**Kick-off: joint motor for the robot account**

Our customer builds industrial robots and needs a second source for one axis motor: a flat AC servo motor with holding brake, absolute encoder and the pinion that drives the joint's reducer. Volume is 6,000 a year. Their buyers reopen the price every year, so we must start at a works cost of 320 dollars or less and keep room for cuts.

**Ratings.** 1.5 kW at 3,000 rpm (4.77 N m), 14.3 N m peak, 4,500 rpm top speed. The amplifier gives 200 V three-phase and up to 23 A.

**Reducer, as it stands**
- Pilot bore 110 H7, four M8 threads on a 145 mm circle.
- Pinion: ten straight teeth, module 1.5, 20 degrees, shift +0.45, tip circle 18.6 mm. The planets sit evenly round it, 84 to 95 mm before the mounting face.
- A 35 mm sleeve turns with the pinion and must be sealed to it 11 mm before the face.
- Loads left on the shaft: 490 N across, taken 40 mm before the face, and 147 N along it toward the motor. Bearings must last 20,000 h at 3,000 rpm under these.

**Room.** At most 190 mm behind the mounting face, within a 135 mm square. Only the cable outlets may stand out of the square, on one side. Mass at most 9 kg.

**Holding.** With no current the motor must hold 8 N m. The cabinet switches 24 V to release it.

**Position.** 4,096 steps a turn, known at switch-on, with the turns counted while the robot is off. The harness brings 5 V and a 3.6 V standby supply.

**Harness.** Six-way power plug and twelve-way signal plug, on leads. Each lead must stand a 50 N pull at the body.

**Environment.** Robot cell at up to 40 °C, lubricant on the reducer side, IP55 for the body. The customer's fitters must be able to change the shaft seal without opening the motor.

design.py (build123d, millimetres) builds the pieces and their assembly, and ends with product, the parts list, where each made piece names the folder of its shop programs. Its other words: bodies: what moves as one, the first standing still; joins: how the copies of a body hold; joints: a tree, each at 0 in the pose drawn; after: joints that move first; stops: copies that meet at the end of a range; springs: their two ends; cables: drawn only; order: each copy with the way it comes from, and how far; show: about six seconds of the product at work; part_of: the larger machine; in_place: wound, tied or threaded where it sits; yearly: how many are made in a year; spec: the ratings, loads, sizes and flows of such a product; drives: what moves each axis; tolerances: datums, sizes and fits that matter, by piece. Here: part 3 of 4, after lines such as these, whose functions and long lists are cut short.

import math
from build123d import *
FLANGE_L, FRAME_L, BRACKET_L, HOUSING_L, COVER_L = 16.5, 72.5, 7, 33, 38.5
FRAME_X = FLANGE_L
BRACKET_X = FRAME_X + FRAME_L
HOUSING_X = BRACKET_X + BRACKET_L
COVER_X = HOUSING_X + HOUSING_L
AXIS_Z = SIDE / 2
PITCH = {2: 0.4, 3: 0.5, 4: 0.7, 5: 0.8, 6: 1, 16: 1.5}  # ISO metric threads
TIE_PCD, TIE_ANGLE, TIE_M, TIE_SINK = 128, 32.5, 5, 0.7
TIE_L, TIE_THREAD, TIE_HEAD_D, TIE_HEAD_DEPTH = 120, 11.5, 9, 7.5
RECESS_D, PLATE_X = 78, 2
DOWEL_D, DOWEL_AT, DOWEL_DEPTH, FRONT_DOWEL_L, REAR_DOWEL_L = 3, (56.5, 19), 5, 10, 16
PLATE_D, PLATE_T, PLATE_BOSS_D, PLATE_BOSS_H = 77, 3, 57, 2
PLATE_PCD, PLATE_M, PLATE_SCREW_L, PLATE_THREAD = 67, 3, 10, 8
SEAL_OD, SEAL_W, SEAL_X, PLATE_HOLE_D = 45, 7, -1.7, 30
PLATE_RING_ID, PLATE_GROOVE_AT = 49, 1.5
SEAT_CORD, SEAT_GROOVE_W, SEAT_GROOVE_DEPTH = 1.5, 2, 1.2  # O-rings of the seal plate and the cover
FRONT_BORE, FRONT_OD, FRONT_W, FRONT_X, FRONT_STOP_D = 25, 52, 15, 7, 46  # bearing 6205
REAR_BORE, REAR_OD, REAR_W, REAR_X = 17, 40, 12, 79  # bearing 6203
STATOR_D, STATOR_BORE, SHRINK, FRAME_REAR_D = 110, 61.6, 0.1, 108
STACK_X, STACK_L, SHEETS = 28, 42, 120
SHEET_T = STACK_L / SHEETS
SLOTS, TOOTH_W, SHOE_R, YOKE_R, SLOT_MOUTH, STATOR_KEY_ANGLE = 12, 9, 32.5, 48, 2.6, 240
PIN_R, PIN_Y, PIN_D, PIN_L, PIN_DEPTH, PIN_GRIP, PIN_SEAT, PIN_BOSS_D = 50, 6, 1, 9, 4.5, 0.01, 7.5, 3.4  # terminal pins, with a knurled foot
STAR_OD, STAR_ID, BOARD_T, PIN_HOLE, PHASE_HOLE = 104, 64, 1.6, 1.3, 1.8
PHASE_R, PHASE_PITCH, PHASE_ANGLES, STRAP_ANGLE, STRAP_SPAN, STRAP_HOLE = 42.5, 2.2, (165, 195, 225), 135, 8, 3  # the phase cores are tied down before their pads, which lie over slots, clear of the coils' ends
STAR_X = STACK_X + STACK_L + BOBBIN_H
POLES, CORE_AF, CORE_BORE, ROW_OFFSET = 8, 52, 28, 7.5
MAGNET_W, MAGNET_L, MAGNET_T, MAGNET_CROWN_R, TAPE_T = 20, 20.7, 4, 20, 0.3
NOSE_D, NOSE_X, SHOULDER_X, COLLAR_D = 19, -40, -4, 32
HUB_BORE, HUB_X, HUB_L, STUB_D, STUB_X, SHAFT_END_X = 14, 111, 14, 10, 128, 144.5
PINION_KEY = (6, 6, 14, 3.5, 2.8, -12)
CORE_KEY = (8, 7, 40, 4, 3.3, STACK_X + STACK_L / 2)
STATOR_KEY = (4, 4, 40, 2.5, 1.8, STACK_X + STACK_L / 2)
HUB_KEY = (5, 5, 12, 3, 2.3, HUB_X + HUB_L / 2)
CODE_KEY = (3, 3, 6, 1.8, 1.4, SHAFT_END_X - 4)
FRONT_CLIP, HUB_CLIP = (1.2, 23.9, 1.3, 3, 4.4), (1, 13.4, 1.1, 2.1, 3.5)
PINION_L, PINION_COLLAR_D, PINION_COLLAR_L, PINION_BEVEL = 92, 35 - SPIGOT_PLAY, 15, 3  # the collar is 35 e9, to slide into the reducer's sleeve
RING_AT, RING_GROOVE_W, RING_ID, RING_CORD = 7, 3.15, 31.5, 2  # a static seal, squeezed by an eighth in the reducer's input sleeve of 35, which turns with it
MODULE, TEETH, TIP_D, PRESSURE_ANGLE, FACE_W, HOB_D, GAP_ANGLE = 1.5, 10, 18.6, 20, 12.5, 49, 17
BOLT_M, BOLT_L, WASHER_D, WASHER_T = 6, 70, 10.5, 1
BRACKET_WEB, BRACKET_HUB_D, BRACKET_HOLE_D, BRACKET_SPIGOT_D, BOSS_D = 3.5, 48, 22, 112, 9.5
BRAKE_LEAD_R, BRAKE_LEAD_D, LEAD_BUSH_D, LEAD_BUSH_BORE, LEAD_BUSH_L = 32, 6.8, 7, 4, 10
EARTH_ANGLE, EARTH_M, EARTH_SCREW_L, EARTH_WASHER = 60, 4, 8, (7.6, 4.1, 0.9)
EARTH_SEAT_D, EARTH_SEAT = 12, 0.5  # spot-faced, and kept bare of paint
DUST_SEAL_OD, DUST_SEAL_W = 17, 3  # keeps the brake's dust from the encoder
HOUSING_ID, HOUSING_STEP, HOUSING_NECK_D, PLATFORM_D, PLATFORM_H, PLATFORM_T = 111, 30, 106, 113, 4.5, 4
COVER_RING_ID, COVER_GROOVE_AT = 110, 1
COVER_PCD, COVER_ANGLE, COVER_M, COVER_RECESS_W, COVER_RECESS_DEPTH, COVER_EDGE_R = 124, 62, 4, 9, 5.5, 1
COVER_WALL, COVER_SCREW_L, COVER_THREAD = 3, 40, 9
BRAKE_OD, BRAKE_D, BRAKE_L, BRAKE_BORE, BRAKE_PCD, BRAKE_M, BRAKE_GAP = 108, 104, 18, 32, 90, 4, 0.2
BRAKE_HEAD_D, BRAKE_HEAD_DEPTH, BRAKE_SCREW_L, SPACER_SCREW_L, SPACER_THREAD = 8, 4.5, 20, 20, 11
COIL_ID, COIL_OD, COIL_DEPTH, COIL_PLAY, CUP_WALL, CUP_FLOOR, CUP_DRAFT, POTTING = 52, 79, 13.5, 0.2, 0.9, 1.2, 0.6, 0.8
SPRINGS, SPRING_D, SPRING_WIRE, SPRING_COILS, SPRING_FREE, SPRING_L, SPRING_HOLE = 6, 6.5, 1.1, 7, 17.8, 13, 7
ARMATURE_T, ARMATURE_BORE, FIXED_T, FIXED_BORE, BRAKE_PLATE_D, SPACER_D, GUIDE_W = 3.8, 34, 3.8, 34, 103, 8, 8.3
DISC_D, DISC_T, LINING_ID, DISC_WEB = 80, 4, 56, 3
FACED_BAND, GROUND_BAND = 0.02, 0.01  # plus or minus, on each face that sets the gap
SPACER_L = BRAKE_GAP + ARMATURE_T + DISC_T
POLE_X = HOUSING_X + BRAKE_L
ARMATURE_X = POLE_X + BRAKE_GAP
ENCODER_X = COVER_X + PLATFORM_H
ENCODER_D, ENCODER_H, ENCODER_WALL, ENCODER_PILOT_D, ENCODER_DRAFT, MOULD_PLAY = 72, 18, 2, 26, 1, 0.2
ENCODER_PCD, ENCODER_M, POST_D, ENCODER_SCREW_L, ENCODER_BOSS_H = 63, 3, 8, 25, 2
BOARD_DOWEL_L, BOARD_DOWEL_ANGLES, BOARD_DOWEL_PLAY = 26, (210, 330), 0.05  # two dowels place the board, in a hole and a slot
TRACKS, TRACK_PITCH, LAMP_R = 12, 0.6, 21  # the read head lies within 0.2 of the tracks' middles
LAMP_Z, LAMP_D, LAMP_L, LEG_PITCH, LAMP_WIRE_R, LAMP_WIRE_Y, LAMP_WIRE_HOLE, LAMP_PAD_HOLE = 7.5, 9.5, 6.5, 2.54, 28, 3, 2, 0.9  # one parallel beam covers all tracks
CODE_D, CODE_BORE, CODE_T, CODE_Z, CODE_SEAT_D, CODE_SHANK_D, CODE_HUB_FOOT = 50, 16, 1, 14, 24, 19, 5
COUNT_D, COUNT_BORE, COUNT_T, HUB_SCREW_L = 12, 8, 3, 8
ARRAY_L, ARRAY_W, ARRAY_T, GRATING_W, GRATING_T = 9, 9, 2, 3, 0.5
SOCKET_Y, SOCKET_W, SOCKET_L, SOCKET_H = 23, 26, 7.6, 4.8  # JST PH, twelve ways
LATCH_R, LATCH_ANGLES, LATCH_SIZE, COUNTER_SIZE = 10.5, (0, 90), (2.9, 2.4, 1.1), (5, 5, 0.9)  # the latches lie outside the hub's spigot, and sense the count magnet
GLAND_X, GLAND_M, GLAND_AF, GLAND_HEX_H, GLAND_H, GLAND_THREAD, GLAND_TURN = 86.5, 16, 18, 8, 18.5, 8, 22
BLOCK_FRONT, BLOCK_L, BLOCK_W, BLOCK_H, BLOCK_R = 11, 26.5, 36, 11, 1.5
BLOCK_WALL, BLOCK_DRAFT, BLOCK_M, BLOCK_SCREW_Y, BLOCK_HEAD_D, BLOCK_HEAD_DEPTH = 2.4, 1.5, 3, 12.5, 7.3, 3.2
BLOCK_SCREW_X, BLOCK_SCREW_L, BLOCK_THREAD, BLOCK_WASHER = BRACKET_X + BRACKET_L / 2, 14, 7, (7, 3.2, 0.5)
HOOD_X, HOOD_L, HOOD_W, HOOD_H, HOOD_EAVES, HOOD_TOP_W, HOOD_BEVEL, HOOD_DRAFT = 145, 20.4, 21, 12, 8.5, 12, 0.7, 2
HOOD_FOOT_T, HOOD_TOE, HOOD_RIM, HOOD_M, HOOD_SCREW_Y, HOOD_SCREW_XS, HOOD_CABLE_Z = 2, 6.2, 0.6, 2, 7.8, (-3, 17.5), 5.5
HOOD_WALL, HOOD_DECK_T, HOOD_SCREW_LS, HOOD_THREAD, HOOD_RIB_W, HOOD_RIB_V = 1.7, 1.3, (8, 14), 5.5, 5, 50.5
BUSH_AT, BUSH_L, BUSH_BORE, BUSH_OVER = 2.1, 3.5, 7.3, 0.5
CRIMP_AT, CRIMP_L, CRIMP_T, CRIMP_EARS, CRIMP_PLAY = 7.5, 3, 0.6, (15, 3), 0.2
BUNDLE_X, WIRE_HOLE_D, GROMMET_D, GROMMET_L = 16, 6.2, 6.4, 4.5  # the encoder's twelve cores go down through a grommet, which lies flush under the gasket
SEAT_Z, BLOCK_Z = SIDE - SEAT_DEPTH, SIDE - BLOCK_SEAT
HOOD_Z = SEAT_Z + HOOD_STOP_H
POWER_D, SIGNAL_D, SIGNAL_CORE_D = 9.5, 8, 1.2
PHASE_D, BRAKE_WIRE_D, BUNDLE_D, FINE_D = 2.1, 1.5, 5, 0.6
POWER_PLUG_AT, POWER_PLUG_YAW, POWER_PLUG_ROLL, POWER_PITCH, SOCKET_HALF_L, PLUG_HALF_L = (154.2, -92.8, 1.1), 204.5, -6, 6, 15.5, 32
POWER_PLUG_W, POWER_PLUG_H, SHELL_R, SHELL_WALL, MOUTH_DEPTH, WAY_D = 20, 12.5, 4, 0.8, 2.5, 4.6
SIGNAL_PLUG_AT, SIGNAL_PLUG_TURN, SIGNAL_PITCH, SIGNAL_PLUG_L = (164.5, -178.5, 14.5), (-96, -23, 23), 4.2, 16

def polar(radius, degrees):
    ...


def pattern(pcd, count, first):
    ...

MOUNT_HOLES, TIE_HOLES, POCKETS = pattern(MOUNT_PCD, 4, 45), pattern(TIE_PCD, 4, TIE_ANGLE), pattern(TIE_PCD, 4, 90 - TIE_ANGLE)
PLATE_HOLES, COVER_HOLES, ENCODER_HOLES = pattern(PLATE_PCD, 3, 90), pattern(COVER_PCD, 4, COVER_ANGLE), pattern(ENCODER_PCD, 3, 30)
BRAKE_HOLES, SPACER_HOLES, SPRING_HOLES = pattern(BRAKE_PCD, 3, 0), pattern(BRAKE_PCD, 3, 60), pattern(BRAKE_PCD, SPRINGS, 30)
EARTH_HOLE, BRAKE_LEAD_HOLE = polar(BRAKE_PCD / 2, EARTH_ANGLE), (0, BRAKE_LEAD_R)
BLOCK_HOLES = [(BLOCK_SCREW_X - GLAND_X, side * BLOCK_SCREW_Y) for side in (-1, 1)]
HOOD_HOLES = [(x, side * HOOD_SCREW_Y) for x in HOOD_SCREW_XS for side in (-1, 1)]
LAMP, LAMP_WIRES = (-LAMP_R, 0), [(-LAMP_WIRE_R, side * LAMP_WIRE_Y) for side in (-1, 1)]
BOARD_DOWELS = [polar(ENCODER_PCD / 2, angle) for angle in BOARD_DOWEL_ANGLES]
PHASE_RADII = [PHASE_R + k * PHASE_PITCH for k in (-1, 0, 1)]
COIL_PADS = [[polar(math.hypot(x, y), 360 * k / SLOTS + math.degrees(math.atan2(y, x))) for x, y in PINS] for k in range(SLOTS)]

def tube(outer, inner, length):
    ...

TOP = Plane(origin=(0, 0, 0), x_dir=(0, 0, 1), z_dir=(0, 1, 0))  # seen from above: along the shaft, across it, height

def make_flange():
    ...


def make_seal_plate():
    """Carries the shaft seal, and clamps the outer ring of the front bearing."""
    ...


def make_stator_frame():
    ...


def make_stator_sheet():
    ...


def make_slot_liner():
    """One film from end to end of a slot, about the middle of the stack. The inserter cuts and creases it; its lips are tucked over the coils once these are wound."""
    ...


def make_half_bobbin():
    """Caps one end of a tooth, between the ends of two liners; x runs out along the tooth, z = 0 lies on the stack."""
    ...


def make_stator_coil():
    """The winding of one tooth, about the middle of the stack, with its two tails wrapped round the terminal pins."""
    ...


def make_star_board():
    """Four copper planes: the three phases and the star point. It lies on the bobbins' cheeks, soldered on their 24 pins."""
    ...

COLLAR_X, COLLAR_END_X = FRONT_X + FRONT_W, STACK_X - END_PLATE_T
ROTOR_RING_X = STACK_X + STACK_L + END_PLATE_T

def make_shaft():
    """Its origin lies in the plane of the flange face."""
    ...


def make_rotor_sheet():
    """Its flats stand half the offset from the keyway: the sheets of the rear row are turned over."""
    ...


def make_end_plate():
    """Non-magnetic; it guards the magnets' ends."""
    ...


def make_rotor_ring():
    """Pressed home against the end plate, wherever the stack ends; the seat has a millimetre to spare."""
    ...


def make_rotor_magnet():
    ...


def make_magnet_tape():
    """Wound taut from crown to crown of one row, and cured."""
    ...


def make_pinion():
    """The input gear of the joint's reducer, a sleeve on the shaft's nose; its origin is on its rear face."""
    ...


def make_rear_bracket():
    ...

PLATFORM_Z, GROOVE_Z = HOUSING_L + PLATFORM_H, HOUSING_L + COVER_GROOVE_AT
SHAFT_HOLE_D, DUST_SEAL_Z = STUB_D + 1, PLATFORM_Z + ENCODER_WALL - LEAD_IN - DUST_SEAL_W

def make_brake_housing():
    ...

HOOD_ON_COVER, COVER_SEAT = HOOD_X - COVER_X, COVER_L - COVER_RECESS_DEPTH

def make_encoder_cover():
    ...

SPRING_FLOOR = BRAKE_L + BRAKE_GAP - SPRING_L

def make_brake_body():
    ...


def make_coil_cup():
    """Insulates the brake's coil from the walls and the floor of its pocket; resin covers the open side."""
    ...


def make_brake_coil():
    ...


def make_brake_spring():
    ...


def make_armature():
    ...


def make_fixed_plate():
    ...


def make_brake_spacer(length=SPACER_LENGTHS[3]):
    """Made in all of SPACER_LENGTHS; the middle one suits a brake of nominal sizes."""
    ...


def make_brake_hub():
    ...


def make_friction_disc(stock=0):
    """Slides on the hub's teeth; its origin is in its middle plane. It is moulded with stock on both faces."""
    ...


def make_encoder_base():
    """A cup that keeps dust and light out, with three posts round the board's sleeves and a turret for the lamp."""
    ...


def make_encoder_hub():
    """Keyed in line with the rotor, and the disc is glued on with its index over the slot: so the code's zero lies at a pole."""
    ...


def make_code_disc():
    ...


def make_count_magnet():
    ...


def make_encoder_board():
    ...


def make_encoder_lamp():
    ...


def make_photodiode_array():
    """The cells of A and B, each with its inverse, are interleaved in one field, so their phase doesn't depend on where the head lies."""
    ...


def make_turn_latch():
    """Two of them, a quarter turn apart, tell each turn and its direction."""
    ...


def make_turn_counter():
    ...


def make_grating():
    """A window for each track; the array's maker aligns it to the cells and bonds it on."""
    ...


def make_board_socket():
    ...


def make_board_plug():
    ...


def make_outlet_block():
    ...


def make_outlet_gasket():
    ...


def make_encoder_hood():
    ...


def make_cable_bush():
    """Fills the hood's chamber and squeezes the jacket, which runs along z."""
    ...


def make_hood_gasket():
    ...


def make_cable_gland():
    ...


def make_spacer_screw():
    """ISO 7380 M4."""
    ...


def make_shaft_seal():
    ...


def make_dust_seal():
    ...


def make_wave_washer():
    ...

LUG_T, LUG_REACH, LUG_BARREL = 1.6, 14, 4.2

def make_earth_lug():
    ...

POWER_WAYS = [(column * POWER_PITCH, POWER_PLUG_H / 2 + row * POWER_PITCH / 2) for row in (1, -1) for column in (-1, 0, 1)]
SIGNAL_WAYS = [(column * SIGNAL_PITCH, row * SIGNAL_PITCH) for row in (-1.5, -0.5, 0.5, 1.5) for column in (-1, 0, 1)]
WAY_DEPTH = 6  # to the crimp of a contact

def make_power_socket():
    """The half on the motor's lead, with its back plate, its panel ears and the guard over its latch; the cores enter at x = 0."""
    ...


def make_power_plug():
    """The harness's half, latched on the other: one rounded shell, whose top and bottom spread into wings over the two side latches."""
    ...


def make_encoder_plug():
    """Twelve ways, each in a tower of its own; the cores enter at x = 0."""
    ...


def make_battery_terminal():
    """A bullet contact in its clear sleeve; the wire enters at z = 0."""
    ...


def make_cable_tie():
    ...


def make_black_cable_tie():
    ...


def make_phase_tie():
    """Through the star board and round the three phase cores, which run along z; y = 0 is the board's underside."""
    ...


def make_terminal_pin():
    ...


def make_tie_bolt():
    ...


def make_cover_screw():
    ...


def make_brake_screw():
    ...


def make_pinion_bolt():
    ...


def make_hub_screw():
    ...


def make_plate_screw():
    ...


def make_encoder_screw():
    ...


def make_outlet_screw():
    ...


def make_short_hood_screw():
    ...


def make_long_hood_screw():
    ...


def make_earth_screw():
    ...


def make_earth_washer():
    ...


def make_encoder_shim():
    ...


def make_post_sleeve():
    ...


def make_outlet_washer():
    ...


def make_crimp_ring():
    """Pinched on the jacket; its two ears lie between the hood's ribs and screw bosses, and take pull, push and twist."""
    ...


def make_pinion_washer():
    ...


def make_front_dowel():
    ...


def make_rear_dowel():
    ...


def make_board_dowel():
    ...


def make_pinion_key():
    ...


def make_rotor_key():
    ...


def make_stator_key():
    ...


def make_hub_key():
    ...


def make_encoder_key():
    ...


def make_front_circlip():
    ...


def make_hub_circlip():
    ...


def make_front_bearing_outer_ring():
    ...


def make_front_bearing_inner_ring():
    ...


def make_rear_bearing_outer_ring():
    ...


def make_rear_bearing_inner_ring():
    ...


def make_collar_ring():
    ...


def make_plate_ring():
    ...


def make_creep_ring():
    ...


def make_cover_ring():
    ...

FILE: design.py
def make_lead_bush():
    return tube(LEAD_BUSH_D, LEAD_BUSH_BORE, LEAD_BUSH_L)


def make_grommet():
    return tube(GROMMET_D, BUNDLE_D, GROMMET_L)


def make_marker_sleeve():
    return tube(SIGNAL_D + 2.6, SIGNAL_D + 1.4, 8)


def make_power_sleeve():
    return tube(POWER_D + 2, POWER_D + 0.6, 20)


def make_encoder_sleeve():
    return tube(SIGNAL_D + 1.6, SIGNAL_D + 0.6, 22)


# ---------------------------------------------------------------- places


def at(x, spot=(0, 0), turn=0, flip=False):
    """A place on the shaft's axis, x behind the flange face, or at a spot of that section; flip points z forward."""
    section = Plane(origin=(x, 0, AXIS_Z), x_dir=(0, 1, 0), z_dir=(1, 0, 0))
    return section.location * Pos(*spot) * Rot(Z=turn) * Rot(X=180 * flip)


def point(x, u, v):
    return [x, u, AXIS_Z + v]


def keyed(key, d, turn):
    return at(key[5], turn=turn) * TOP.offset(d / 2 - key[3]).location


def aimed(start, toward, across=(0, 0, 1)):
    """A place at start whose z points at toward."""
    way = (Vector(toward) - Vector(start)).normalized()
    return Plane(origin=start, x_dir=Vector(across) - way * way.dot(Vector(across)), z_dir=way).location


SHAFT_TURN = (180 - GAP_ANGLE) % (360 / TEETH)
COIL_TURNS = [360 * k / SLOTS for k in range(SLOTS)]
STACK_MIDDLE, PINION_TIP_X = STACK_X + STACK_L / 2, SHOULDER_X - PINION_L
MAGNET_ROWS = [at(x, turn=SHAFT_TURN + side * ROW_OFFSET / 2) for x, side in ((STACK_X, 1), (STACK_MIDDLE, -1))]
MAGNET_PLACES = [row * Rot(Z=360 * k / POLES) * Pos(CORE_AF / 2, 0, (STACK_L / 2 - MAGNET_L) / 2) for row in MAGNET_ROWS for k in range(POLES)]
DISC_X = ARMATURE_X + ARMATURE_T
BOARD_X = ENCODER_X + ENCODER_H
LUG_X, LUG_TURN = BRACKET_X + EARTH_SEAT, -45
POWER_PLUG = Pos(*POWER_PLUG_AT) * Rot(Z=POWER_PLUG_YAW) * Rot(X=POWER_PLUG_ROLL)
SIGNAL_PLUG = Pos(*SIGNAL_PLUG_AT) * Rot(Z=SIGNAL_PLUG_TURN[0]) * Rot(Y=SIGNAL_PLUG_TURN[1]) * Rot(X=SIGNAL_PLUG_TURN[2])
TERMINALS = [aimed((165, -160.5, 9), (197, -163, 16)), aimed((162, -166, 2.4), (166, -198, 2.4))]

# The two leads, from inside their outlets to the ends of their jackets
GLAND_FOOT = BLOCK_Z + BLOCK_H - GLAND_THREAD + 2
POWER_LEAD = [(GLAND_X, 0, GLAND_FOOT), (GLAND_X, 0, 140), (GLAND_X, 0, 152), (89, -0.5, 161.5), (97, -2, 166), (104.5, -4.5, 160.5), (106, -6.5, 150), (100, -10, 139.5), (86, -16, 136),
              (70, -17.5, 132), (55, -14, 126.5), (36, -7.5, 125), (22, 7.5, 125), (13, 28, 126), (11.5, 52, 127), (20, 76, 127), (32, 86, 124), (50, 89, 116), (72, 89, 104),
              (96, 88, 88), (135, 82, 56), (178, 58, 24), (203, 12, 7), (202, -36, 5.5), (193, -55, 6), (184, -68, 6.5), (170, -85, 8)]
SIGNAL_LEAD = [(HOOD_X + CRIMP_AT + CRIMP_L, 0, HOOD_Z + HOOD_CABLE_Z), (HOOD_X - 3, 0, HOOD_Z + HOOD_CABLE_Z), (130, 0, 128.5), (117, -5.5, 133), (102, -18, 138.5), (82, -25, 140),
               (60, -26, 139), (42, -16.5, 136), (31, -5.5, 135), (21, 12.5, 135), (15, 37.5, 136), (16.5, 59, 136), (24.5, 71.5, 134), (38, 75, 128), (48, 73, 118), (57, 72, 104),
               (85, 72, 62), (135, 78, 22), (190, 72, 5), (218, 30, 4), (220, -22, 4), (212, -69, 4), (194, -104, 4.5), (179, -132, 5.5), (166, -150, 7), (158, -159, 8.5)]
TIES = [aimed((99.5, -15.5, 138.5), (86, -20, 135), (0.35, -1, 0.05)), aimed((23.5, 75.5, 130), (30.5, 82.5, 129), (0.5, -0.45, 0.75))]
POWER_SLEEVE, SIGNAL_SLEEVE = (aimed(lead[-1], lead[-2]) for lead in (POWER_LEAD, SIGNAL_LEAD))

if __name__ == "__main__":
    stator_sheet, rotor_sheet, half_bobbin, coil, magnet, end_plate = make_stator_sheet(), make_rotor_sheet(), make_half_bobbin(), make_stator_coil(), make_rotor_magnet(), make_end_plate()
    tie_bolt, cover_screw, brake_screw = make_tie_bolt(), make_cover_screw(), make_brake_screw()
    plate_screw, encoder_screw, block_screw = make_plate_screw(), make_encoder_screw(), make_outlet_screw()
    short_hood_screw, long_hood_screw = make_short_hood_screw(), make_long_hood_screw()
    spring, spacer, spacer_screw, terminal, tape = make_brake_spring(), make_brake_spacer(), make_spacer_screw(), make_battery_terminal(), make_magnet_tape()
    liner, pin, sleeve, board_dowel, block_washer = make_slot_liner(), make_terminal_pin(), make_post_sleeve(), make_board_dowel(), make_outlet_washer()
    latch = make_turn_latch()
    block, hood, rear_row = Pos(GLAND_X, 0, BLOCK_Z), Pos(HOOD_X, 0, HOOD_Z), range(SHEETS // 2, SHEETS)
    assembly = Compound(children=[
        at(0) * make_flange(),  # Flange-1
        at(PLATE_X) * make_seal_plate(),  # Seal plate-1
        at(SEAL_X + SEAL_W, flip=True) * make_shaft_seal(),  # Shaft seal-1
        at(PLATE_X + PLATE_GROOVE_AT + SEAT_GROOVE_W / 2) * make_plate_ring(),  # Plate ring-1
        *[at(PLATE_X - PLATE_T, spot, flip=True) * plate_screw for spot in PLATE_HOLES],  # Plate screw
        at(FRONT_X) * make_front_bearing_outer_ring(),  # Front bearing outer ring-1
        at(FRONT_X) * make_front_bearing_inner_ring(),  # Front bearing inner ring-1
        at(FRAME_X - DOWEL_DEPTH, DOWEL_AT) * make_front_dowel(),  # Front dowel-1
        at(FRAME_X) * make_stator_frame(),  # Stator frame-1
        *[at(STACK_X + k * SHEET_T) * stator_sheet for k in range(SHEETS)],  # Stator sheet
        keyed(STATOR_KEY, STATOR_D, STATOR_KEY_ANGLE - 90) * make_stator_key(),  # Stator key-1
        *[at(STACK_MIDDLE, turn=turn + 180 / SLOTS) * liner for turn in COIL_TURNS],  # Slot liner
        *[at(x, turn=turn, flip=x == STACK_X) * half_bobbin for x in (STACK_X, STACK_X + STACK_L) for turn in COIL_TURNS],  # Half bobbin
        *[at(STACK_X + STACK_L + PIN_SEAT - PIN_DEPTH, spot) * pin for pair in COIL_PADS for spot in pair],  # Terminal pin
        *[at(STACK_MIDDLE, turn=turn) * coil for turn in COIL_TURNS],  # Stator coil
        at(STAR_X) * make_star_board(),  # Star board-1
        at(STAR_X, polar(PHASE_R, STRAP_ANGLE), STRAP_ANGLE) * Rot(X=90) * make_phase_tie(),  # Phase tie-1
        at(0, turn=SHAFT_TURN) * make_shaft(),  # Shaft-1
        at(FRONT_X - FRONT_CLIP[0]) * make_front_circlip(),  # Front circlip-1
        keyed(CORE_KEY, CORE_BORE, SHAFT_TURN) * make_rotor_key(),  # Rotor key-1
        *[at(x) * end_plate for x in (COLLAR_END_X, STACK_X + STACK_L)],  # End plate
        *[at(STACK_X + (k + (k in rear_row)) * SHEET_T, turn=SHAFT_TURN + 180 * (k in rear_row), flip=k in rear_row) * rotor_sheet for k in range(SHEETS)],  # Rotor sheet
        *[place * magnet for place in MAGNET_PLACES],  # Rotor magnet
        *[row * tape for row in MAGNET_ROWS],  # Magnet tape
        at(ROTOR_RING_X) * make_rotor_ring(),  # Rotor ring-1
        keyed(PINION_KEY, NOSE_D, SHAFT_TURN) * make_pinion_key(),  # Pinion key-1
        at(SHOULDER_X, turn=SHAFT_TURN) * make_pinion(),  # Pinion-1
        at(SHOULDER_X - RING_AT) * make_collar_ring(),  # Collar ring-1
        at(PINION_TIP_X - WASHER_T) * make_pinion_washer(),  # Pinion washer-1
        at(PINION_TIP_X - WASHER_T, flip=True) * make_pinion_bolt(),  # Pinion bolt-1
        at(REAR_X) * make_rear_bearing_outer_ring(),  # Rear bearing outer ring-1
        at(REAR_X) * make_rear_bearing_inner_ring(),  # Rear bearing inner ring-1
        at(REAR_X + REAR_W) * make_wave_washer(),  # Wave washer-1
        at(BRACKET_X) * make_rear_bracket(),  # Rear bracket-1
        at(REAR_X + REAR_W / 2) * make_creep_ring(),  # Creep ring-1
        at(BRACKET_X + (BRACKET_L - REAR_DOWEL_L) / 2, DOWEL_AT) * make_rear_dowel(),  # Rear dowel-1
        at(LUG_X, EARTH_HOLE, LUG_TURN, flip=True) * make_earth_lug(),  # Earth lug-1
        at(LUG_X - LUG_T, EARTH_HOLE, flip=True) * make_earth_washer(),  # Earth washer-1
        at(LUG_X - LUG_T - EARTH_WASHER[2], EARTH_HOLE, flip=True) * make_earth_screw(),  # Earth screw-1
        at(HOUSING_X) * make_brake_body(),  # Brake body-1
        at(POLE_X - COIL_DEPTH) * make_coil_cup(),  # Coil cup-1
        at(POLE_X - COIL_DEPTH + CUP_FLOOR) * make_brake_coil(),  # Brake coil-1
        at(POLE_X - COIL_DEPTH - LEAD_BUSH_L, BRAKE_LEAD_HOLE) * make_lead_bush(),  # Lead bush-1
        *[at(POLE_X - BRAKE_HEAD_DEPTH, spot) * brake_screw for spot in BRAKE_HOLES],  # Brake screw
        *[at(HOUSING_X + SPRING_FLOOR, spot) * spring for spot in SPRING_HOLES],  # Brake spring
        *[at(POLE_X, spot) * spacer for spot in SPACER_HOLES],  # Brake spacer
        at(ARMATURE_X) * make_armature(),  # Armature-1
        keyed(HUB_KEY, HUB_BORE, SHAFT_TURN) * make_hub_key(),  # Hub key-1
        at(HUB_X, turn=SHAFT_TURN) * make_brake_hub(),  # Brake hub-1
        at(HUB_X + HUB_L) * make_hub_circlip(),  # Hub circlip-1
        at(DISC_X + DISC_T / 2, turn=SHAFT_TURN) * make_friction_disc(),  # Friction disc-1
        at(POLE_X + SPACER_L) * make_fixed_plate(),  # Fixed plate-1
        *[at(POLE_X + SPACER_L + FIXED_T, spot) * spacer_screw for spot in SPACER_HOLES],  # Spacer screw
        at(HOUSING_X) * make_brake_housing(),  # Brake housing-1
        at(HOUSING_X + DUST_SEAL_Z + DUST_SEAL_W, flip=True) * make_dust_seal(),  # Dust seal-1

        *[at(ENCODER_X - PLATFORM_T - ENCODER_BOSS_H, spot) * board_dowel for spot in BOARD_DOWELS],  # Board dowel
        *[at(COVER_X - TIE_HEAD_DEPTH, spot) * tie_bolt for spot in TIE_HOLES],  # Tie bolt
        at(ENCODER_X) * make_encoder_base(),  # Encoder base-1
        *[at(ENCODER_X, spot) * sleeve for spot in ENCODER_HOLES],  # Post sleeve
        at(ENCODER_X + LAMP_Z - 1, LAMP) * make_encoder_lamp(),  # Encoder lamp-1
        keyed(CODE_KEY, STUB_D, SHAFT_TURN) * make_encoder_key(),  # Encoder key-1
        at(SHAFT_END_X) * make_encoder_shim(),  # Encoder shim-1
        at(ENCODER_X, turn=SHAFT_TURN) * make_encoder_hub(),  # Encoder hub-1
        at(ENCODER_X + CODE_Z) * make_code_disc(),  # Code disc-1
        at(ENCODER_X + CODE_Z) * make_count_magnet(),  # Count magnet-1
        at(ENCODER_X + CODE_Z) * make_hub_screw(),  # Hub screw-1
        at(BOARD_X) * make_encoder_board(),  # Encoder board-1
        at(BOARD_X, LAMP) * make_photodiode_array(),  # Photodiode array-1
        at(BOARD_X - ARRAY_T, LAMP) * make_grating(),  # Grating-1
        *[at(BOARD_X, polar(LATCH_R, angle), angle) * latch for angle in LATCH_ANGLES],  # Turn latch
        at(BOARD_X + BOARD_T) * make_turn_counter(),  # Turn counter-1
        at(BOARD_X + BOARD_T, (0, SOCKET_Y)) * make_board_socket(),  # Board socket-1
        at(BOARD_X + BOARD_T, (0, SOCKET_Y)) * make_board_plug(),  # Board plug-1
        *[at(BOARD_X + BOARD_T, spot) * encoder_screw for spot in ENCODER_HOLES],  # Encoder screw
        at(HOUSING_X + GROOVE_Z + SEAT_GROOVE_W / 2) * make_cover_ring(),  # Cover ring-1
        at(COVER_X) * make_encoder_cover(),  # Encoder cover-1
        *[at(COVER_X + COVER_SEAT, spot) * cover_screw for spot in COVER_HOLES],  # Cover screw
        block * make_outlet_gasket(),  # Outlet gasket-1
        block * make_outlet_block(),  # Outlet block-1
        *[block * Pos(*spot, BLOCK_H - BLOCK_HEAD_DEPTH) * block_washer for spot in BLOCK_HOLES],  # Outlet washer
        *[block * Pos(*spot, BLOCK_H - BLOCK_HEAD_DEPTH + BLOCK_WASHER[2]) * block_screw for spot in BLOCK_HOLES],  # Outlet screw
        block * Pos(Z=BLOCK_H) * Rot(Z=GLAND_TURN) * make_cable_gland(),  # Cable gland-1
        Pos(HOOD_X + BUNDLE_X, 0, SEAT_Z - GROMMET_L) * make_grommet(),  # Grommet-1
        Pos(HOOD_X, 0, SEAT_Z) * make_hood_gasket(),  # Hood gasket-1
        hood * Plane.YZ.offset(BUSH_AT).location * make_cable_bush(),  # Cable bush-1
        hood * Plane.YZ.offset(CRIMP_AT).location * Pos(0, HOOD_CABLE_Z) * make_crimp_ring(),  # Crimp ring-1
        hood * make_encoder_hood(),  # Encoder hood-1
        *[hood * Pos(*spot, HOOD_FOOT_T) * short_hood_screw for spot in HOOD_HOLES[:2]],  # Short hood screw
        *[hood * Pos(*spot, HOOD_EAVES) * long_hood_screw for spot in HOOD_HOLES[2:]],  # Long hood screw
        TIES[0] * make_cable_tie(),  # Cable tie-1
        TIES[1] * make_black_cable_tie(),  # Black cable tie-1
        aimed(SIGNAL_LEAD[3], SIGNAL_LEAD[2]) * Pos(Z=-3) * make_marker_sleeve(),  # Marker sleeve-1
        POWER_SLEEVE * make_power_sleeve(),  # Power sleeve-1
        SIGNAL_SLEEVE * make_encoder_sleeve(),  # Encoder sleeve-1
        POWER_PLUG * make_power_socket(),  # Power socket-1
        POWER_PLUG * Pos(SOCKET_HALF_L) * make_power_plug(),  # Power plug-1
        SIGNAL_PLUG * make_encoder_plug(),  # Encoder plug-1
        *[place * terminal for place in TERMINALS],  # Battery terminal
    ])


# ---------------------------------------------------------------- the product


def copies(name, count, first=1):
    return [f"{name}-{k}" for k in range(first, first + count)]


def made(name, material, finish):
    return {name: {"folder": name.lower().replace(" ", "_"), "material": material, "finish": finish}}


def bought(name, sold_as, finish, material=None, grams=None, **more):
    return {name: {"bought": sold_as, "finish": finish, **({"material": material, "grams": grams} if material else {}), **more}}


def held(radius, low, high, band):
    """Holds both faces of a ring within plus or minus band."""
    return {"datums": [[radius, 0, low]], "features": [{"at": [radius, 0, z], "place": band} for z in (low, high)]}


def put(names, way, travel):
    return {"put": [names] if isinstance(names, str) else names, "from": way, "travel": travel}


def cable(d, finish, points, start=None, end=None):
    """A smooth run through points; start and end are the ways in which it leaves and arrives."""
    spots = [Vector(p) for p in points]
    legs = [(b - a).normalized() for a, b in zip(spots, spots[1:])]
    ways = [Vector(start) if start else legs[0], *(a + b for a, b in zip(legs, legs[1:])), Vector(end) if end else legs[-1]]
    return {"d": d, "finish": finish, "through": [["stator", [round(v, 2) for v in p], [round(v, 3) for v in w.normalized()]] for p, w in zip(spots, ways)]}


def on(place, *spot):
    return tuple((place * Pos(*spot)).position)


def way_of(place, *axis):
    return tuple(Vector(on(place, *axis)) - place.position)


FRONT, REAR, UP, DOWN = [-1, 0, 0], [1, 0, 0], [0, 0, 1], [0, 0, -1]
KEY_SIDE = way_of(at(0, turn=SHAFT_TURN), 0, 1, 0)
STATOR_SHEETS, ROTOR_SHEETS = copies("Stator sheet", SHEETS), copies("Rotor sheet", SHEETS)
BOBBINS, COILS, MAGNETS = copies("Half bobbin", 2 * SLOTS), copies("Stator coil", SLOTS), copies("Rotor magnet", 2 * POLES)
TAPES, LINERS, TERMINAL_PINS = copies("Magnet tape", len(MAGNET_ROWS)), copies("Slot liner", SLOTS), copies("Terminal pin", 2 * SLOTS)
PACKS = {"front pack": ROTOR_SHEETS[:SHEETS // 2], "rear pack": ROTOR_SHEETS[SHEETS // 2:]}
PAINT, BLACK, IVORY = "#37363d paint", "#2c2b30 plastic", "#eee2cf plastic"
PHASE_COLOURS = ("red plastic", "white plastic", "blue plastic")
CORE_COLOURS = ("green plastic", *PHASE_COLOURS, "black plastic", "black plastic")
PLUG_END = SOCKET_HALF_L + PLUG_HALF_L
# The stubs in the harness's plug: colour, and points as (beyond its mouth, across, height)
STUBS = [("white plastic", [(3, -4, 10), (4.5, 1, 14.5)]), ("black plastic", [(1, 0, 9)]), ("#b0606c plastic", [(3, 5.5, 8.5), (6, 2, 8), (5.5, -3.5, 7.5), (3.5, -9, 7.5)]),
         ("#d8b878 plastic", [(4, -6, 3), (8.5, -7.5, 3.5), (9, -11, 4.5), (7.5, -13, 6)]), ("#7cc09a plastic", [(5, -1, 2.5), (11.5, -4.5, 1.5), (12.5, -11, 2.5), (12, -17.5, 5.5)]),
         ("red plastic", [(4.5, 6, 3.5), (10.5, 2.5, 5), (12.5, -3.5, 6.5), (12, -10, 8)])]
LUG = at(LUG_X, EARTH_HOLE, LUG_TURN, flip=True)
LEG_X, PLUG_X = ENCODER_X + LAMP_Z - 4.5, BOARD_X + BOARD_T + BUNDLE_D / 2
# Spare lengths before the bracket, as (x, radius, angle): the bracket can be held clear of the shaft with its lug on, and the brake can be drawn off as far as its splices
EARTH_LOOP = [(84.5, 36, 74), (85, 30, 50), (86, 31, 27), (86.5, 38, 16), (86.8, 44.5, 27)]
BRAKE_LOOP = [(87.8, 45.5, 109, 1), (87.8, 46, 133, 1), (88, 40, 144, 0), (88, 33, 133, -1), (86, 32, 104, -1)]  # and on which side the second core lies
CORE_X = STAR_X + BOARD_T + PHASE_D / 2
LOOP_R, LOOP_V, LOOP_X = 15, 33, HOOD_X + BUNDLE_X  # one spare turn lets the cover be drawn off as far as the plug
SERVICE_LOOP = [point(LOOP_X + (PLUG_X - LOOP_X) * max(k - 3, 0) / 5, polar(LOOP_R, -45 * k)[0] - LOOP_R, LOOP_V + polar(LOOP_R, -45 * k)[1]) for k in range(8)]
SIGNAL_COLOURS = [f"{colour} plastic" for colour in ("white", "grey", "blue", "white", "yellow", "grey", "purple", "white", "black", "orange", "green", "red")]
# The encoder's cores, nine round three, bend down from the jacket's end one by one, and go on from the grommet as one bundle
BUNDLE, BUNDLE_Z = pattern(BUNDLE_D - SIGNAL_CORE_D, 9, 90) + pattern(BUNDLE_D - 3 * SIGNAL_CORE_D, 3, 90), SEAT_Z - 7
HOOD_CORES = [[*[(SIGNAL_LEAD[0][0] + along, across, HOOD_Z + up) for along, up in (polar(HOOD_CABLE_Z + out, angle) for angle in (90, 60, 30, 0))],
               *[(LOOP_X + out, across, z) for z in (SEAT_Z - GROMMET_L / 2, BUNDLE_Z)]] for across, out in BUNDLE]

# Supply, from the controller's cabinet, which holds the breaker, the fuses and the overload trip, and whose stop button cuts phases and brake together:
#   200 V three-phase, 7.5 A (23 A peak): amplifier, power plug, red, white and blue cores of 1.5 mm2, star board, four coils a phase in parallel
#   earth: power plug, green core, lug on the rear bracket
#   24 V, 0.5 A: brake relay with its suppressor, power plug, two black cores, brake coil
#   5 V, 0.2 A, and 3.6 V standby, 14 uA: amplifier and battery, encoder plug, encoder lead, board plug, encoder board; A, B and Z go back as three pairs.
#     On the request line, A and B carry the turn count and the absolute angle; the reset line clears the count, and at the final test stores the
#     code's last degree of offset to the poles. The lead's screen ends on the housing, through a sleeve of the board
#   5 V, 35 mA at most: encoder board, two fine wires, the lamp; the array holds its light steady
CABLES = [
    cable(POWER_D, "#4b4a52 rubber", POWER_LEAD, UP),
    cable(SIGNAL_D, "#4b4a52 rubber", SIGNAL_LEAD, FRONT),
    *[cable(PHASE_D, colour, [(GLAND_X - 1.5, PHASE_R - r, GLAND_FOOT), point(GLAND_X - 2, PHASE_R - r, 53 + (r - PHASE_R) / 2), point(CORE_X + 1, *polar(r + 2, 104)),
                              *[point(CORE_X, *polar(r, turn)) for turn in range(STRAP_ANGLE - 15, angle - 10, 5)], point(CORE_X + 2, *polar(r, angle - 4)), point(STAR_X + BOARD_T, *polar(r, angle))], DOWN, FRONT)
      for colour, r, angle in zip(PHASE_COLOURS, PHASE_RADII, PHASE_ANGLES)],
    cable(PHASE_D, "green plastic", [(GLAND_X + 0.6, 1.3, GLAND_FOOT), point(GLAND_X + 0.4, 4, 51), *[point(x, *polar(r, angle)) for x, r, angle in EARTH_LOOP],
                                     on(LUG, LUG_REACH, 0, LUG_BARREL / 2), on(LUG, LUG_REACH - 4, 0, LUG_BARREL / 2)], DOWN, way_of(LUG, -1, 0, 0)),
    *[cable(BRAKE_WIRE_D, "black plastic", [(GLAND_X + 1, -1.5 - side, GLAND_FOOT), point(GLAND_X + 1, -3 - side, 51 + side / 2), *[point(x, *polar(r + way * side, angle + side * (not way))) for x, r, angle, way in BRAKE_LOOP],
                                            *[point(x, 0, BRAKE_LEAD_R - side) for x in (BRACKET_X + 1, BRACKET_X + BRACKET_WEB, POLE_X - COIL_DEPTH + CUP_FLOOR)]], DOWN, REAR) for side in (-0.8, 0.8)],
    *[cable(SIGNAL_CORE_D, colour, run, REAR, DOWN) for colour, run in zip(SIGNAL_COLOURS, HOOD_CORES)],
    cable(BUNDLE_D, "grey plastic", [(LOOP_X, 0, BUNDLE_Z), point(LOOP_X, 0, LOOP_V + LOOP_R / 2), *SERVICE_LOOP, point(PLUG_X, 0, SOCKET_Y + SOCKET_L + 2)], DOWN, DOWN),
    *[cable(FINE_D, colour, [point(LEG_X, -LAMP_R, math.copysign(LEG_PITCH / 2, v)), point(LEG_X + 0.5, u + 1.5, v), point(LEG_X + 3.5, u, v), point(BOARD_X, u, v)], (0, -1, 0), REAR)
      for colour, (u, v) in zip(("black plastic", "red plastic"), LAMP_WIRES)],
    # From the jackets to the contacts
    *[cable(BRAKE_WIRE_D if colour == "black plastic" else PHASE_D, colour, [on(POWER_SLEEVE, 0.6 * (z - POWER_PLUG_H / 2), 0.35 * y, 2), on(POWER_PLUG, 0, y, z), on(POWER_PLUG, WAY_DEPTH, y, z)],
            way_of(POWER_SLEEVE, 0, 0, -1), way_of(POWER_PLUG, 1, 0, 0))
      for colour, (y, z) in zip(CORE_COLOURS, POWER_WAYS[::-1][3:] + POWER_WAYS[3:])],
    *[cable(SIGNAL_CORE_D, colour, [on(SIGNAL_SLEEVE, 0.3 * z, -0.4 * y, 2), on(SIGNAL_PLUG, 0, y, z), on(SIGNAL_PLUG, WAY_DEPTH, y, z)], way_of(SIGNAL_SLEEVE, 0, 0, -1), way_of(SIGNAL_PLUG, 1, 0, 0))
      for colour, (y, z) in zip(SIGNAL_COLOURS, SIGNAL_WAYS)],
    *[cable(SIGNAL_CORE_D, "white plastic", [on(SIGNAL_SLEEVE, 0, 0, 2), on(place, 0, 0, 0), on(place, 0, 0, WAY_DEPTH)], way_of(SIGNAL_SLEEVE, 0, 0, -1), way_of(place, 0, 0, 1)) for place in TERMINALS],
    *[cable(PHASE_D, colour, [on(POWER_PLUG, PLUG_END - WAY_DEPTH, y, z), on(POWER_PLUG, PLUG_END - 1, y, z), *[on(POWER_PLUG, PLUG_END + out, *spot) for out, *spot in run]], way_of(POWER_PLUG, 1, 0, 0))
      for (colour, run), (y, z) in zip(STUBS, POWER_WAYS)],
]

product = {
    "name": "AC servo motor, 1.5 kW, with brake, absolute encoder and pinion",
    "yearly": 6000,
    "part_of": "industrial robot",
    "pieces": {
        **made("Flange", "aluminium A380", PAINT),  # its mounting face and the pilot's rim stay bare
        **made("Seal plate", "free-cutting steel 11SMnPb30", "blackened steel"),
        **made("Stator frame", "aluminium 6063-T6", PAINT),
        **made("Stator sheet", "electrical steel M270-35A", "steel"),
        **made("Half bobbin", "PBT-GF30 V0", IVORY),
        **made("Star board", "FR4", "green"),
        **made("Shaft", "alloy steel 42CrMo4", "bright steel"),
        **made("Rotor sheet", "electrical steel M270-35A", "steel"),
        **made("End plate", "stainless steel 304", "stainless steel"),
        **made("Rotor ring", "free-cutting steel 11SMnPb30", "bright steel"),
        **made("Pinion", "case-hardening steel 16MnCr5", "bright steel"),
        **made("Rear bracket", "aluminium A380", PAINT),
        **made("Brake body", "mild steel S235", "zinc steel"),
        **made("Coil cup", "PBT-GF30", IVORY),
        **made("Brake spring", "spring steel", "steel"),
        **made("Brake spacer", "free-cutting steel 11SMnPb30", "zinc steel"),
        **made("Armature", "mild steel S235", "blackened steel"),
        **made("Fixed plate", "mild steel S235", "zinc steel"),
        **made("Brake hub", "sintered steel", "steel"),
        **made("Friction disc", "bakelite", "#8a4a32 plastic"),  # a resin-bonded friction compound
        **made("Brake housing", "aluminium A380", PAINT),
        **made("Encoder base", "PBT-GF30", BLACK),
        **made("Encoder hub", "aluminium 6061-T6", "aluminium"),
        **made("Encoder board", "FR4", "green"),
        **made("Encoder cover", "aluminium A380", PAINT),
        **made("Outlet block", "PBT-GF30 V0", BLACK),
        **made("Outlet gasket", "rubber NBR", "black rubber"),
        **made("Encoder hood", "PBT-GF30", "#37363d plastic"),
        **made("Cable bush", "rubber NBR", "black rubber"),
        **made("Hood gasket", "rubber NBR", "black rubber"),
        **bought("Stator coil", "enamelled copper wire 0.5, class F, winding of 158 turns, 1.81 ohm, 200 V 1.9 A", "copper", "copper", 36),
        **bought("Brake coil", "enamelled copper wire 0.3, self-bonding, coil of 970 turns, 48 ohm, 24 V 12 W", "copper", "copper", 130),
        **bought("Slot liner", "slot insulation, aramid and polyester laminate 0.25, class F, 9 kV, from a roll 47 wide", "#f0ead8 plastic", "aramid paper and polyester", 0.8),
        **bought("Terminal pin", f"knurled solder pin {PIN_D} x {PIN_L}, tinned brass", "tin", "brass", 0.06),
        **bought("Rotor magnet", "neodymium magnet N42SH, crowned segment 20 x 20.7 x 4", "nickel", "neodymium", 9.8),
        **bought("Magnet tape", "resin-impregnated glass banding tape 0.3", "#d9d2a6 plastic", "glass fibre and epoxy", 2.2),
        **bought("Front bearing outer ring", "BEARING 6205", "bright steel"),
        **bought("Front bearing inner ring", "BEARING 6205", "bright steel"),
        **bought("Rear bearing outer ring", "BEARING 6203", "bright steel"),
        **bought("Rear bearing inner ring", "BEARING 6203", "bright steel"),
        **bought("Shaft seal", "rotary shaft seal 25 x 45 x 7, type AS, fkm", "black rubber", "rubber FKM", 16),
        **bought("Dust seal", "springless lip seal 10 x 17 x 3, fkm, greased", "black rubber", "rubber FKM", 1),
        **bought("Wave washer", "wave spring washer for bearing 6203, 39.6 x 33.2 x 0.5, 70 N", "bright steel", "spring steel", 1.4, flexible=True),
        **bought("Front circlip", "shaft circlip DIN 471 25 x 1.2, groove 23.9 x 1.3", "blackened steel", "spring steel", 1.8),
        **bought("Hub circlip", "shaft circlip DIN 471 14 x 1, groove 13.4 x 1.1", "blackened steel", "spring steel", 0.6),
        **bought("Pinion key", "parallel key DIN6885 A 6 x 6 x 14, steel C45", "bright steel", "steel C45", 3.6),
        **bought("Rotor key", "parallel key DIN6885 A 8 x 7 x 40, steel C45", "bright steel", "steel C45", 16.8),
        **bought("Stator key", "parallel key DIN6885 A 4 x 4 x 40, steel C45", "bright steel", "steel C45", 4.9),
        **bought("Hub key", "parallel key DIN6885 A 5 x 5 x 12, steel C45", "bright steel", "steel C45", 2.1),
        **bought("Encoder key", "parallel key DIN6885 A 3 x 3 x 6, steel C45", "bright steel", "steel C45", 0.4),
        **bought("Collar ring", f"ORING {RING_ID}x{RING_CORD}", "black rubber"),
        **bought("Plate ring", f"ORING {PLATE_RING_ID}x{SEAT_CORD}", "black rubber"),
        **bought("Creep ring", f"ORING {REAR_OD}x{SEAT_CORD}", "black rubber"),
        **bought("Cover ring", f"ORING {COVER_RING_ID}x{SEAT_CORD}", "black rubber"),
        **bought("Pinion washer", "ribbed safety washer M6, 6.4 x 10.5 x 1", "bright steel", "spring steel", 0.4),
        **bought("Pinion bolt", f"ISO4762 M{BOLT_M}x{BOLT_L}", "zinc steel"),
        **bought("Tie bolt", f"ISO4762 M{TIE_M}x{TIE_L}", "zinc steel"),
        **bought("Cover screw", f"ISO4762 M{COVER_M}x{COVER_SCREW_L}", "blackened steel"),
        **bought("Brake screw", f"ISO4762 M{BRAKE_M}x{BRAKE_SCREW_L}", "zinc steel"),
        **bought("Spacer screw", f"ISO7380 M{BRAKE_M}x{SPACER_SCREW_L}", "zinc steel"),
        **bought("Hub screw", f"ISO4762 M{ENCODER_M}x{HUB_SCREW_L}", "stainless steel"),
        **bought("Plate screw", f"ISO7045 M{PLATE_M}x{PLATE_SCREW_L}", "blackened steel"),
        **bought("Encoder screw", f"ISO7045 M{ENCODER_M}x{ENCODER_SCREW_L}", "zinc steel"),
        **bought("Outlet screw", f"ISO7045 M{BLOCK_M}x{BLOCK_SCREW_L}", "blackened steel"),
        **bought("Outlet washer", f"ISO7089 M{BLOCK_M}", "blackened steel"),
        **bought("Short hood screw", f"ISO7045 M{HOOD_M}x{HOOD_SCREW_LS[0]}", "blackened steel"),
        **bought("Long hood screw", f"ISO7045 M{HOOD_M}x{HOOD_SCREW_LS[1]}", "blackened steel"),
        **bought("Earth screw", f"ISO7045 M{EARTH_M}x{EARTH_SCREW_L}", "zinc steel"),
        **bought("Front dowel", f"ISO2338 {DOWEL_D}x{FRONT_DOWEL_L}", "bright steel"),
        **bought("Rear dowel", f"ISO2338 {DOWEL_D}x{REAR_DOWEL_L}", "bright steel"),
        **bought("Board dowel", f"ISO2338 {DOWEL_D}x{BOARD_DOWEL_L}", "bright steel"),
        **bought("Post sleeve", "steel spacer tube 3.2 x 5 x 18", "zinc steel", "steel", 1.6),
        **bought("Earth lug", "bare ring terminal 2.5 mm2, M4", "tin", "copper, tinned", 1.2),
        **bought("Earth washer", "spring lock washer M4, DIN 127 B, 4.1 x 7.6 x 0.9", "zinc steel", "spring steel", 0.2),
        **bought("Encoder shim", "shim ring 4 x 8 x 0.5, steel, DIN 988", "bright steel", "steel", 0.15),
        **bought("Crimp ring", "two-ear crimp ring for cable 8, 3 wide", "zinc steel", "steel", 0.6),
        **bought("Encoder lamp", "infrared LED with collimating lens 9.5, beam 8.5 within 2 degrees, 1.5 V 50 mA, 125 C", "clear", "epoxy", 0.6),
        **bought("Code disc", "glass code disc 50 x 16 x 1, twelve tracks of 0.6 from radius 17.4: ten Gray tracks, index, and 1024 lines outermost", "clear", "glass", 4.4),
        **bought("Grating", "glass grating 7.8 x 3 x 0.5, twelve tracks, four interleaved phases for 1024 lines a turn", "clear", "glass", 0.03),
        **bought("Photodiode array", "photodiode array, 12 bits absolute: differential A, B and Z with hysteresis, register for ten Gray tracks, lamp control, 5 V, 125 C, 9 x 9 x 2",
                 "black plastic", "epoxy", 0.3),
        **bought("Count magnet", "ring magnet 12 x 8 x 3, magnetised across, neodymium", "nickel", "neodymium", 1.4),
        **bought("Turn latch", "magnetic latch, TMR, sensing along the board, 3 mT, 1 kHz, 3.6 V 2 uA, SOT-23, 125 C", "black plastic", "epoxy", 0.02),
        **bought("Turn counter", "low-power microcontroller 5 x 5 x 0.9, counts turns from two latches, 3.6 V 10 uA on standby, 105 C", "black plastic", "epoxy", 0.05),
        **bought("Board socket", "board connector JST PH, 12 ways, keyed, 2 A", "white plastic", "PA6", 0.8),
        **bought("Board plug", "board connector JST PH, 12 ways, keyed, 2 A", "white plastic", "PA6", 0.7),
        **bought("Cable gland", "low cable gland M16 x 1.5, cable 8 to 10 mm, nylon, IP67", BLACK, "PA6", 6,
                 threads=[{"male": True, "d": GLAND_M, "pitch": PITCH[GLAND_M], "from": [0, 0, 0], "to": [0, 0, -GLAND_THREAD]}]),
        **bought("Cable tie", "cable tie 2.5 x 100, nylon, 80 N", "#c9c6bd plastic", "PA6", 0.3, flexible=True),
        **bought("Black cable tie", "cable tie 2.5 x 100, nylon, 80 N", BLACK, "PA6", 0.3, flexible=True),
        **bought("Phase tie", "cable tie 2.5 x 100, heat-stabilised nylon, 80 N", BLACK, "PA6", 0.2, flexible=True),
        **bought("Lead bush", "silicone insulating bush 7 x 4 x 10", "white rubber", "silicone", 0.3),
        **bought("Grommet", f"silicone grommet sleeve {GROMMET_D} x {BUNDLE_D} x {GROMMET_L}", "white rubber", "silicone", 0.1),
        **bought("Marker sleeve", "clear cable marker sleeve 10 x 8", "clear", "PVC", 0.2),
        **bought("Power sleeve", "heat-shrink sleeve 12.7 x 20", "#3d3c45 rubber", "polyolefin", 0.7),
        **bought("Encoder sleeve", "heat-shrink sleeve 9.5 x 22", "#3d3c45 rubber", "polyolefin", 0.5),
        **bought("Power socket", "latching power plug and socket, 6 ways, keyed, 600 V 19 A", IVORY, "PA6", 11),
        **bought("Power plug", "latching power plug and socket, 6 ways, keyed, 600 V 19 A", IVORY, "PA6", 13),
        **bought("Encoder plug", "signal plug, 12 ways, keyed, 250 V 5 A", "#f0e8cc plastic", "PA6", 7),
        **bought("Battery terminal", "bullet terminal plug with clear sleeve", "#ecdfe2 plastic", "PVC", 0.9),
    },
    "bodies": {
        "stator": ["Flange-1"],
        # The friction disc also floats along the hub's teeth, by half the brake's gap
        "rotor": ["Shaft-1", "Front bearing inner ring-1", "Rear bearing inner ring-1", "Front circlip-1", "Rotor ring-1", "Hub circlip-1", "Rotor key-1", "Pinion key-1", "Hub key-1", "Encoder key-1",
                  *ROTOR_SHEETS, *MAGNETS, *copies("End plate", 2), *TAPES, "Pinion-1", "Collar ring-1", "Pinion washer-1", "Pinion bolt-1", "Brake hub-1", "Friction disc-1",
                  "Encoder shim-1", "Encoder hub-1", "Code disc-1", "Count magnet-1", "Hub screw-1"],
        "armature": ["Armature-1"],
    },
    # All screws but the earth screw are set with thread locker; liquid gasket closes the faces from flange to brake housing, up to the outlet gasket
    "joins": [
        *[[a, b, "glue"] for stack in (STATOR_SHEETS, *PACKS.values()) for a, b in zip(stack, stack[1:])],  # bonding varnish: each pack is stacked to height in the die's chute, and baked on a mandrel
        *[[sheet, "Stator frame-1", "press"] for sheet in STATOR_SHEETS],  # shrunk on over retaining compound, which holds the stack in the hot frame
        ["Stator key-1", "Stator frame-1", "glue"],  # by the same compound
        *[[sheet, "Shaft-1", "glue"] for sheet in ROTOR_SHEETS],  # retaining compound takes up the key's play
        *[[liner, STATOR_SHEETS[SHEETS // 2], "glue"] for liner in LINERS],  # dipping varnish, along the whole slot
        *[[bobbin, STATOR_SHEETS[0 if k < SLOTS else -1], "glue"] for k, bobbin in enumerate(BOBBINS)],  # the same varnish
        *[[COILS[k % SLOTS], bobbin, "tie"] for k, bobbin in enumerate(BOBBINS)],
        *[[pin, other, how] for k, pin in enumerate(TERMINAL_PINS) for other, how in ((BOBBINS[SLOTS + k // 2], "press"), (COILS[k // 2], "solder"), ("Star board-1", "solder"))],
        ["Phase tie-1", "Star board-1", "tie"],
        *[[magnet, ROTOR_SHEETS[SHEETS // 4 * (1 if k < POLES else 3)], "glue"] for k, magnet in enumerate(MAGNETS)],  # on all sheets of its row
        *[[TAPES[k // POLES], magnet, "glue"] for k, magnet in enumerate(MAGNETS)],  # the tape's resin
        ["End plate-1", ROTOR_SHEETS[0], "glue"], ["End plate-2", ROTOR_SHEETS[-1], "glue"], ["Rotor ring-1", "Shaft-1", "press"],
        ["Front bearing inner ring-1", "Shaft-1", "press"], ["Rear bearing inner ring-1", "Shaft-1", "press"], ["Shaft seal-1", "Seal plate-1", "press"],
        *[[f"{name} circlip-1", "Shaft-1", "snap"] for name in ("Front", "Hub")],
        ["Front dowel-1", "Flange-1", "press"], ["Rear dowel-1", "Rear bracket-1", "press"], *[[name, "Brake housing-1", "press"] for name in copies("Board dowel", 2)],
        ["Brake coil-1", "Coil cup-1", "glue"], ["Coil cup-1", "Brake body-1", "glue"],  # potting resin, which fills the cup to its rim
        ["Lead bush-1", "Brake body-1", "press"], ["Grommet-1", "Encoder cover-1", "press"], ["Dust seal-1", "Brake housing-1", "press"], ["Encoder lamp-1", "Encoder base-1", "glue"],
        ["Code disc-1", "Encoder hub-1", "glue"], ["Count magnet-1", "Encoder hub-1", "glue"], ["Grating-1", "Photodiode array-1", "glue"],
        ["Photodiode array-1", "Encoder board-1", "solder"], ["Board socket-1", "Encoder board-1", "solder"],
        *[[name, "Encoder board-1", "solder"] for name in (*copies("Turn latch", 2), "Turn counter-1")],
    ],
    # Spacer less armature less disc is the brake's gap: the hot coil must draw the armature across it, and the disc must run free in it
    "tolerances": {
        "Brake spacer": held(SPACER_D / 2 - 1, 0, SPACER_L, FACED_BAND),
        "Armature": held(LINING_ID / 2 + 2, 0, ARMATURE_T, GROUND_BAND),
        "Friction disc": held(LINING_ID / 2 + 2, -DISC_T / 2, DISC_T / 2, FACED_BAND),
    },
    "joints": [
        {"name": "shaft", "type": "hinge", "on": "stator", "moves": "rotor", "at": point(FRONT_X + FRONT_W / 2, 0, 0), "axis": REAR, "after": {"brake": BRAKE_GAP}},
        {"name": "brake", "type": "slide", "on": "stator", "moves": "armature", "at": point(ARMATURE_X, 0, 0), "axis": FRONT, "range": [0, BRAKE_GAP]},  # the coil draws it off the disc
    ],
    "stops": [{"joint": "brake", "at": 0, "between": ["Armature-1", "Friction disc-1"]}, {"joint": "brake", "at": BRAKE_GAP, "between": ["Armature-1", "Brake body-1"]}],
    "springs": [{"copy": name, "from": ["stator", point(HOUSING_X + SPRING_FLOOR, *spot)], "to": ["armature", point(ARMATURE_X, *spot)]}
                for name, spot in zip(copies("Brake spring", SPRINGS), SPRING_HOLES)],
    "drives": [
        {"joint": "shaft", "by": [COILS[0], MAGNETS[0]], "rated": 4.77, "peak": 14.3, "speed": 4500 * 6, "brake": True},
    ],
    "cables": CABLES,
    # The leads aren't in the order: the phase cores are soldered on with the star board, the earth and brake cores go in with the bracket,
    # and gaskets, block, gland, grommet, bush, ring and sleeves are threaded along the leads before the contacts are crimped
    "order": [
        {"put": ["Flange-1"]},
        put("Front dowel-1", REAR, 10),
        put(["Front bearing outer ring-1", "Front bearing inner ring-1"], FRONT, 30),
        *[{"group": name, "steps": [{"put": sheets[:1]}, *[put(sheet, REAR, 2) for sheet in sheets[1:]]]} for name, sheets in PACKS.items()],
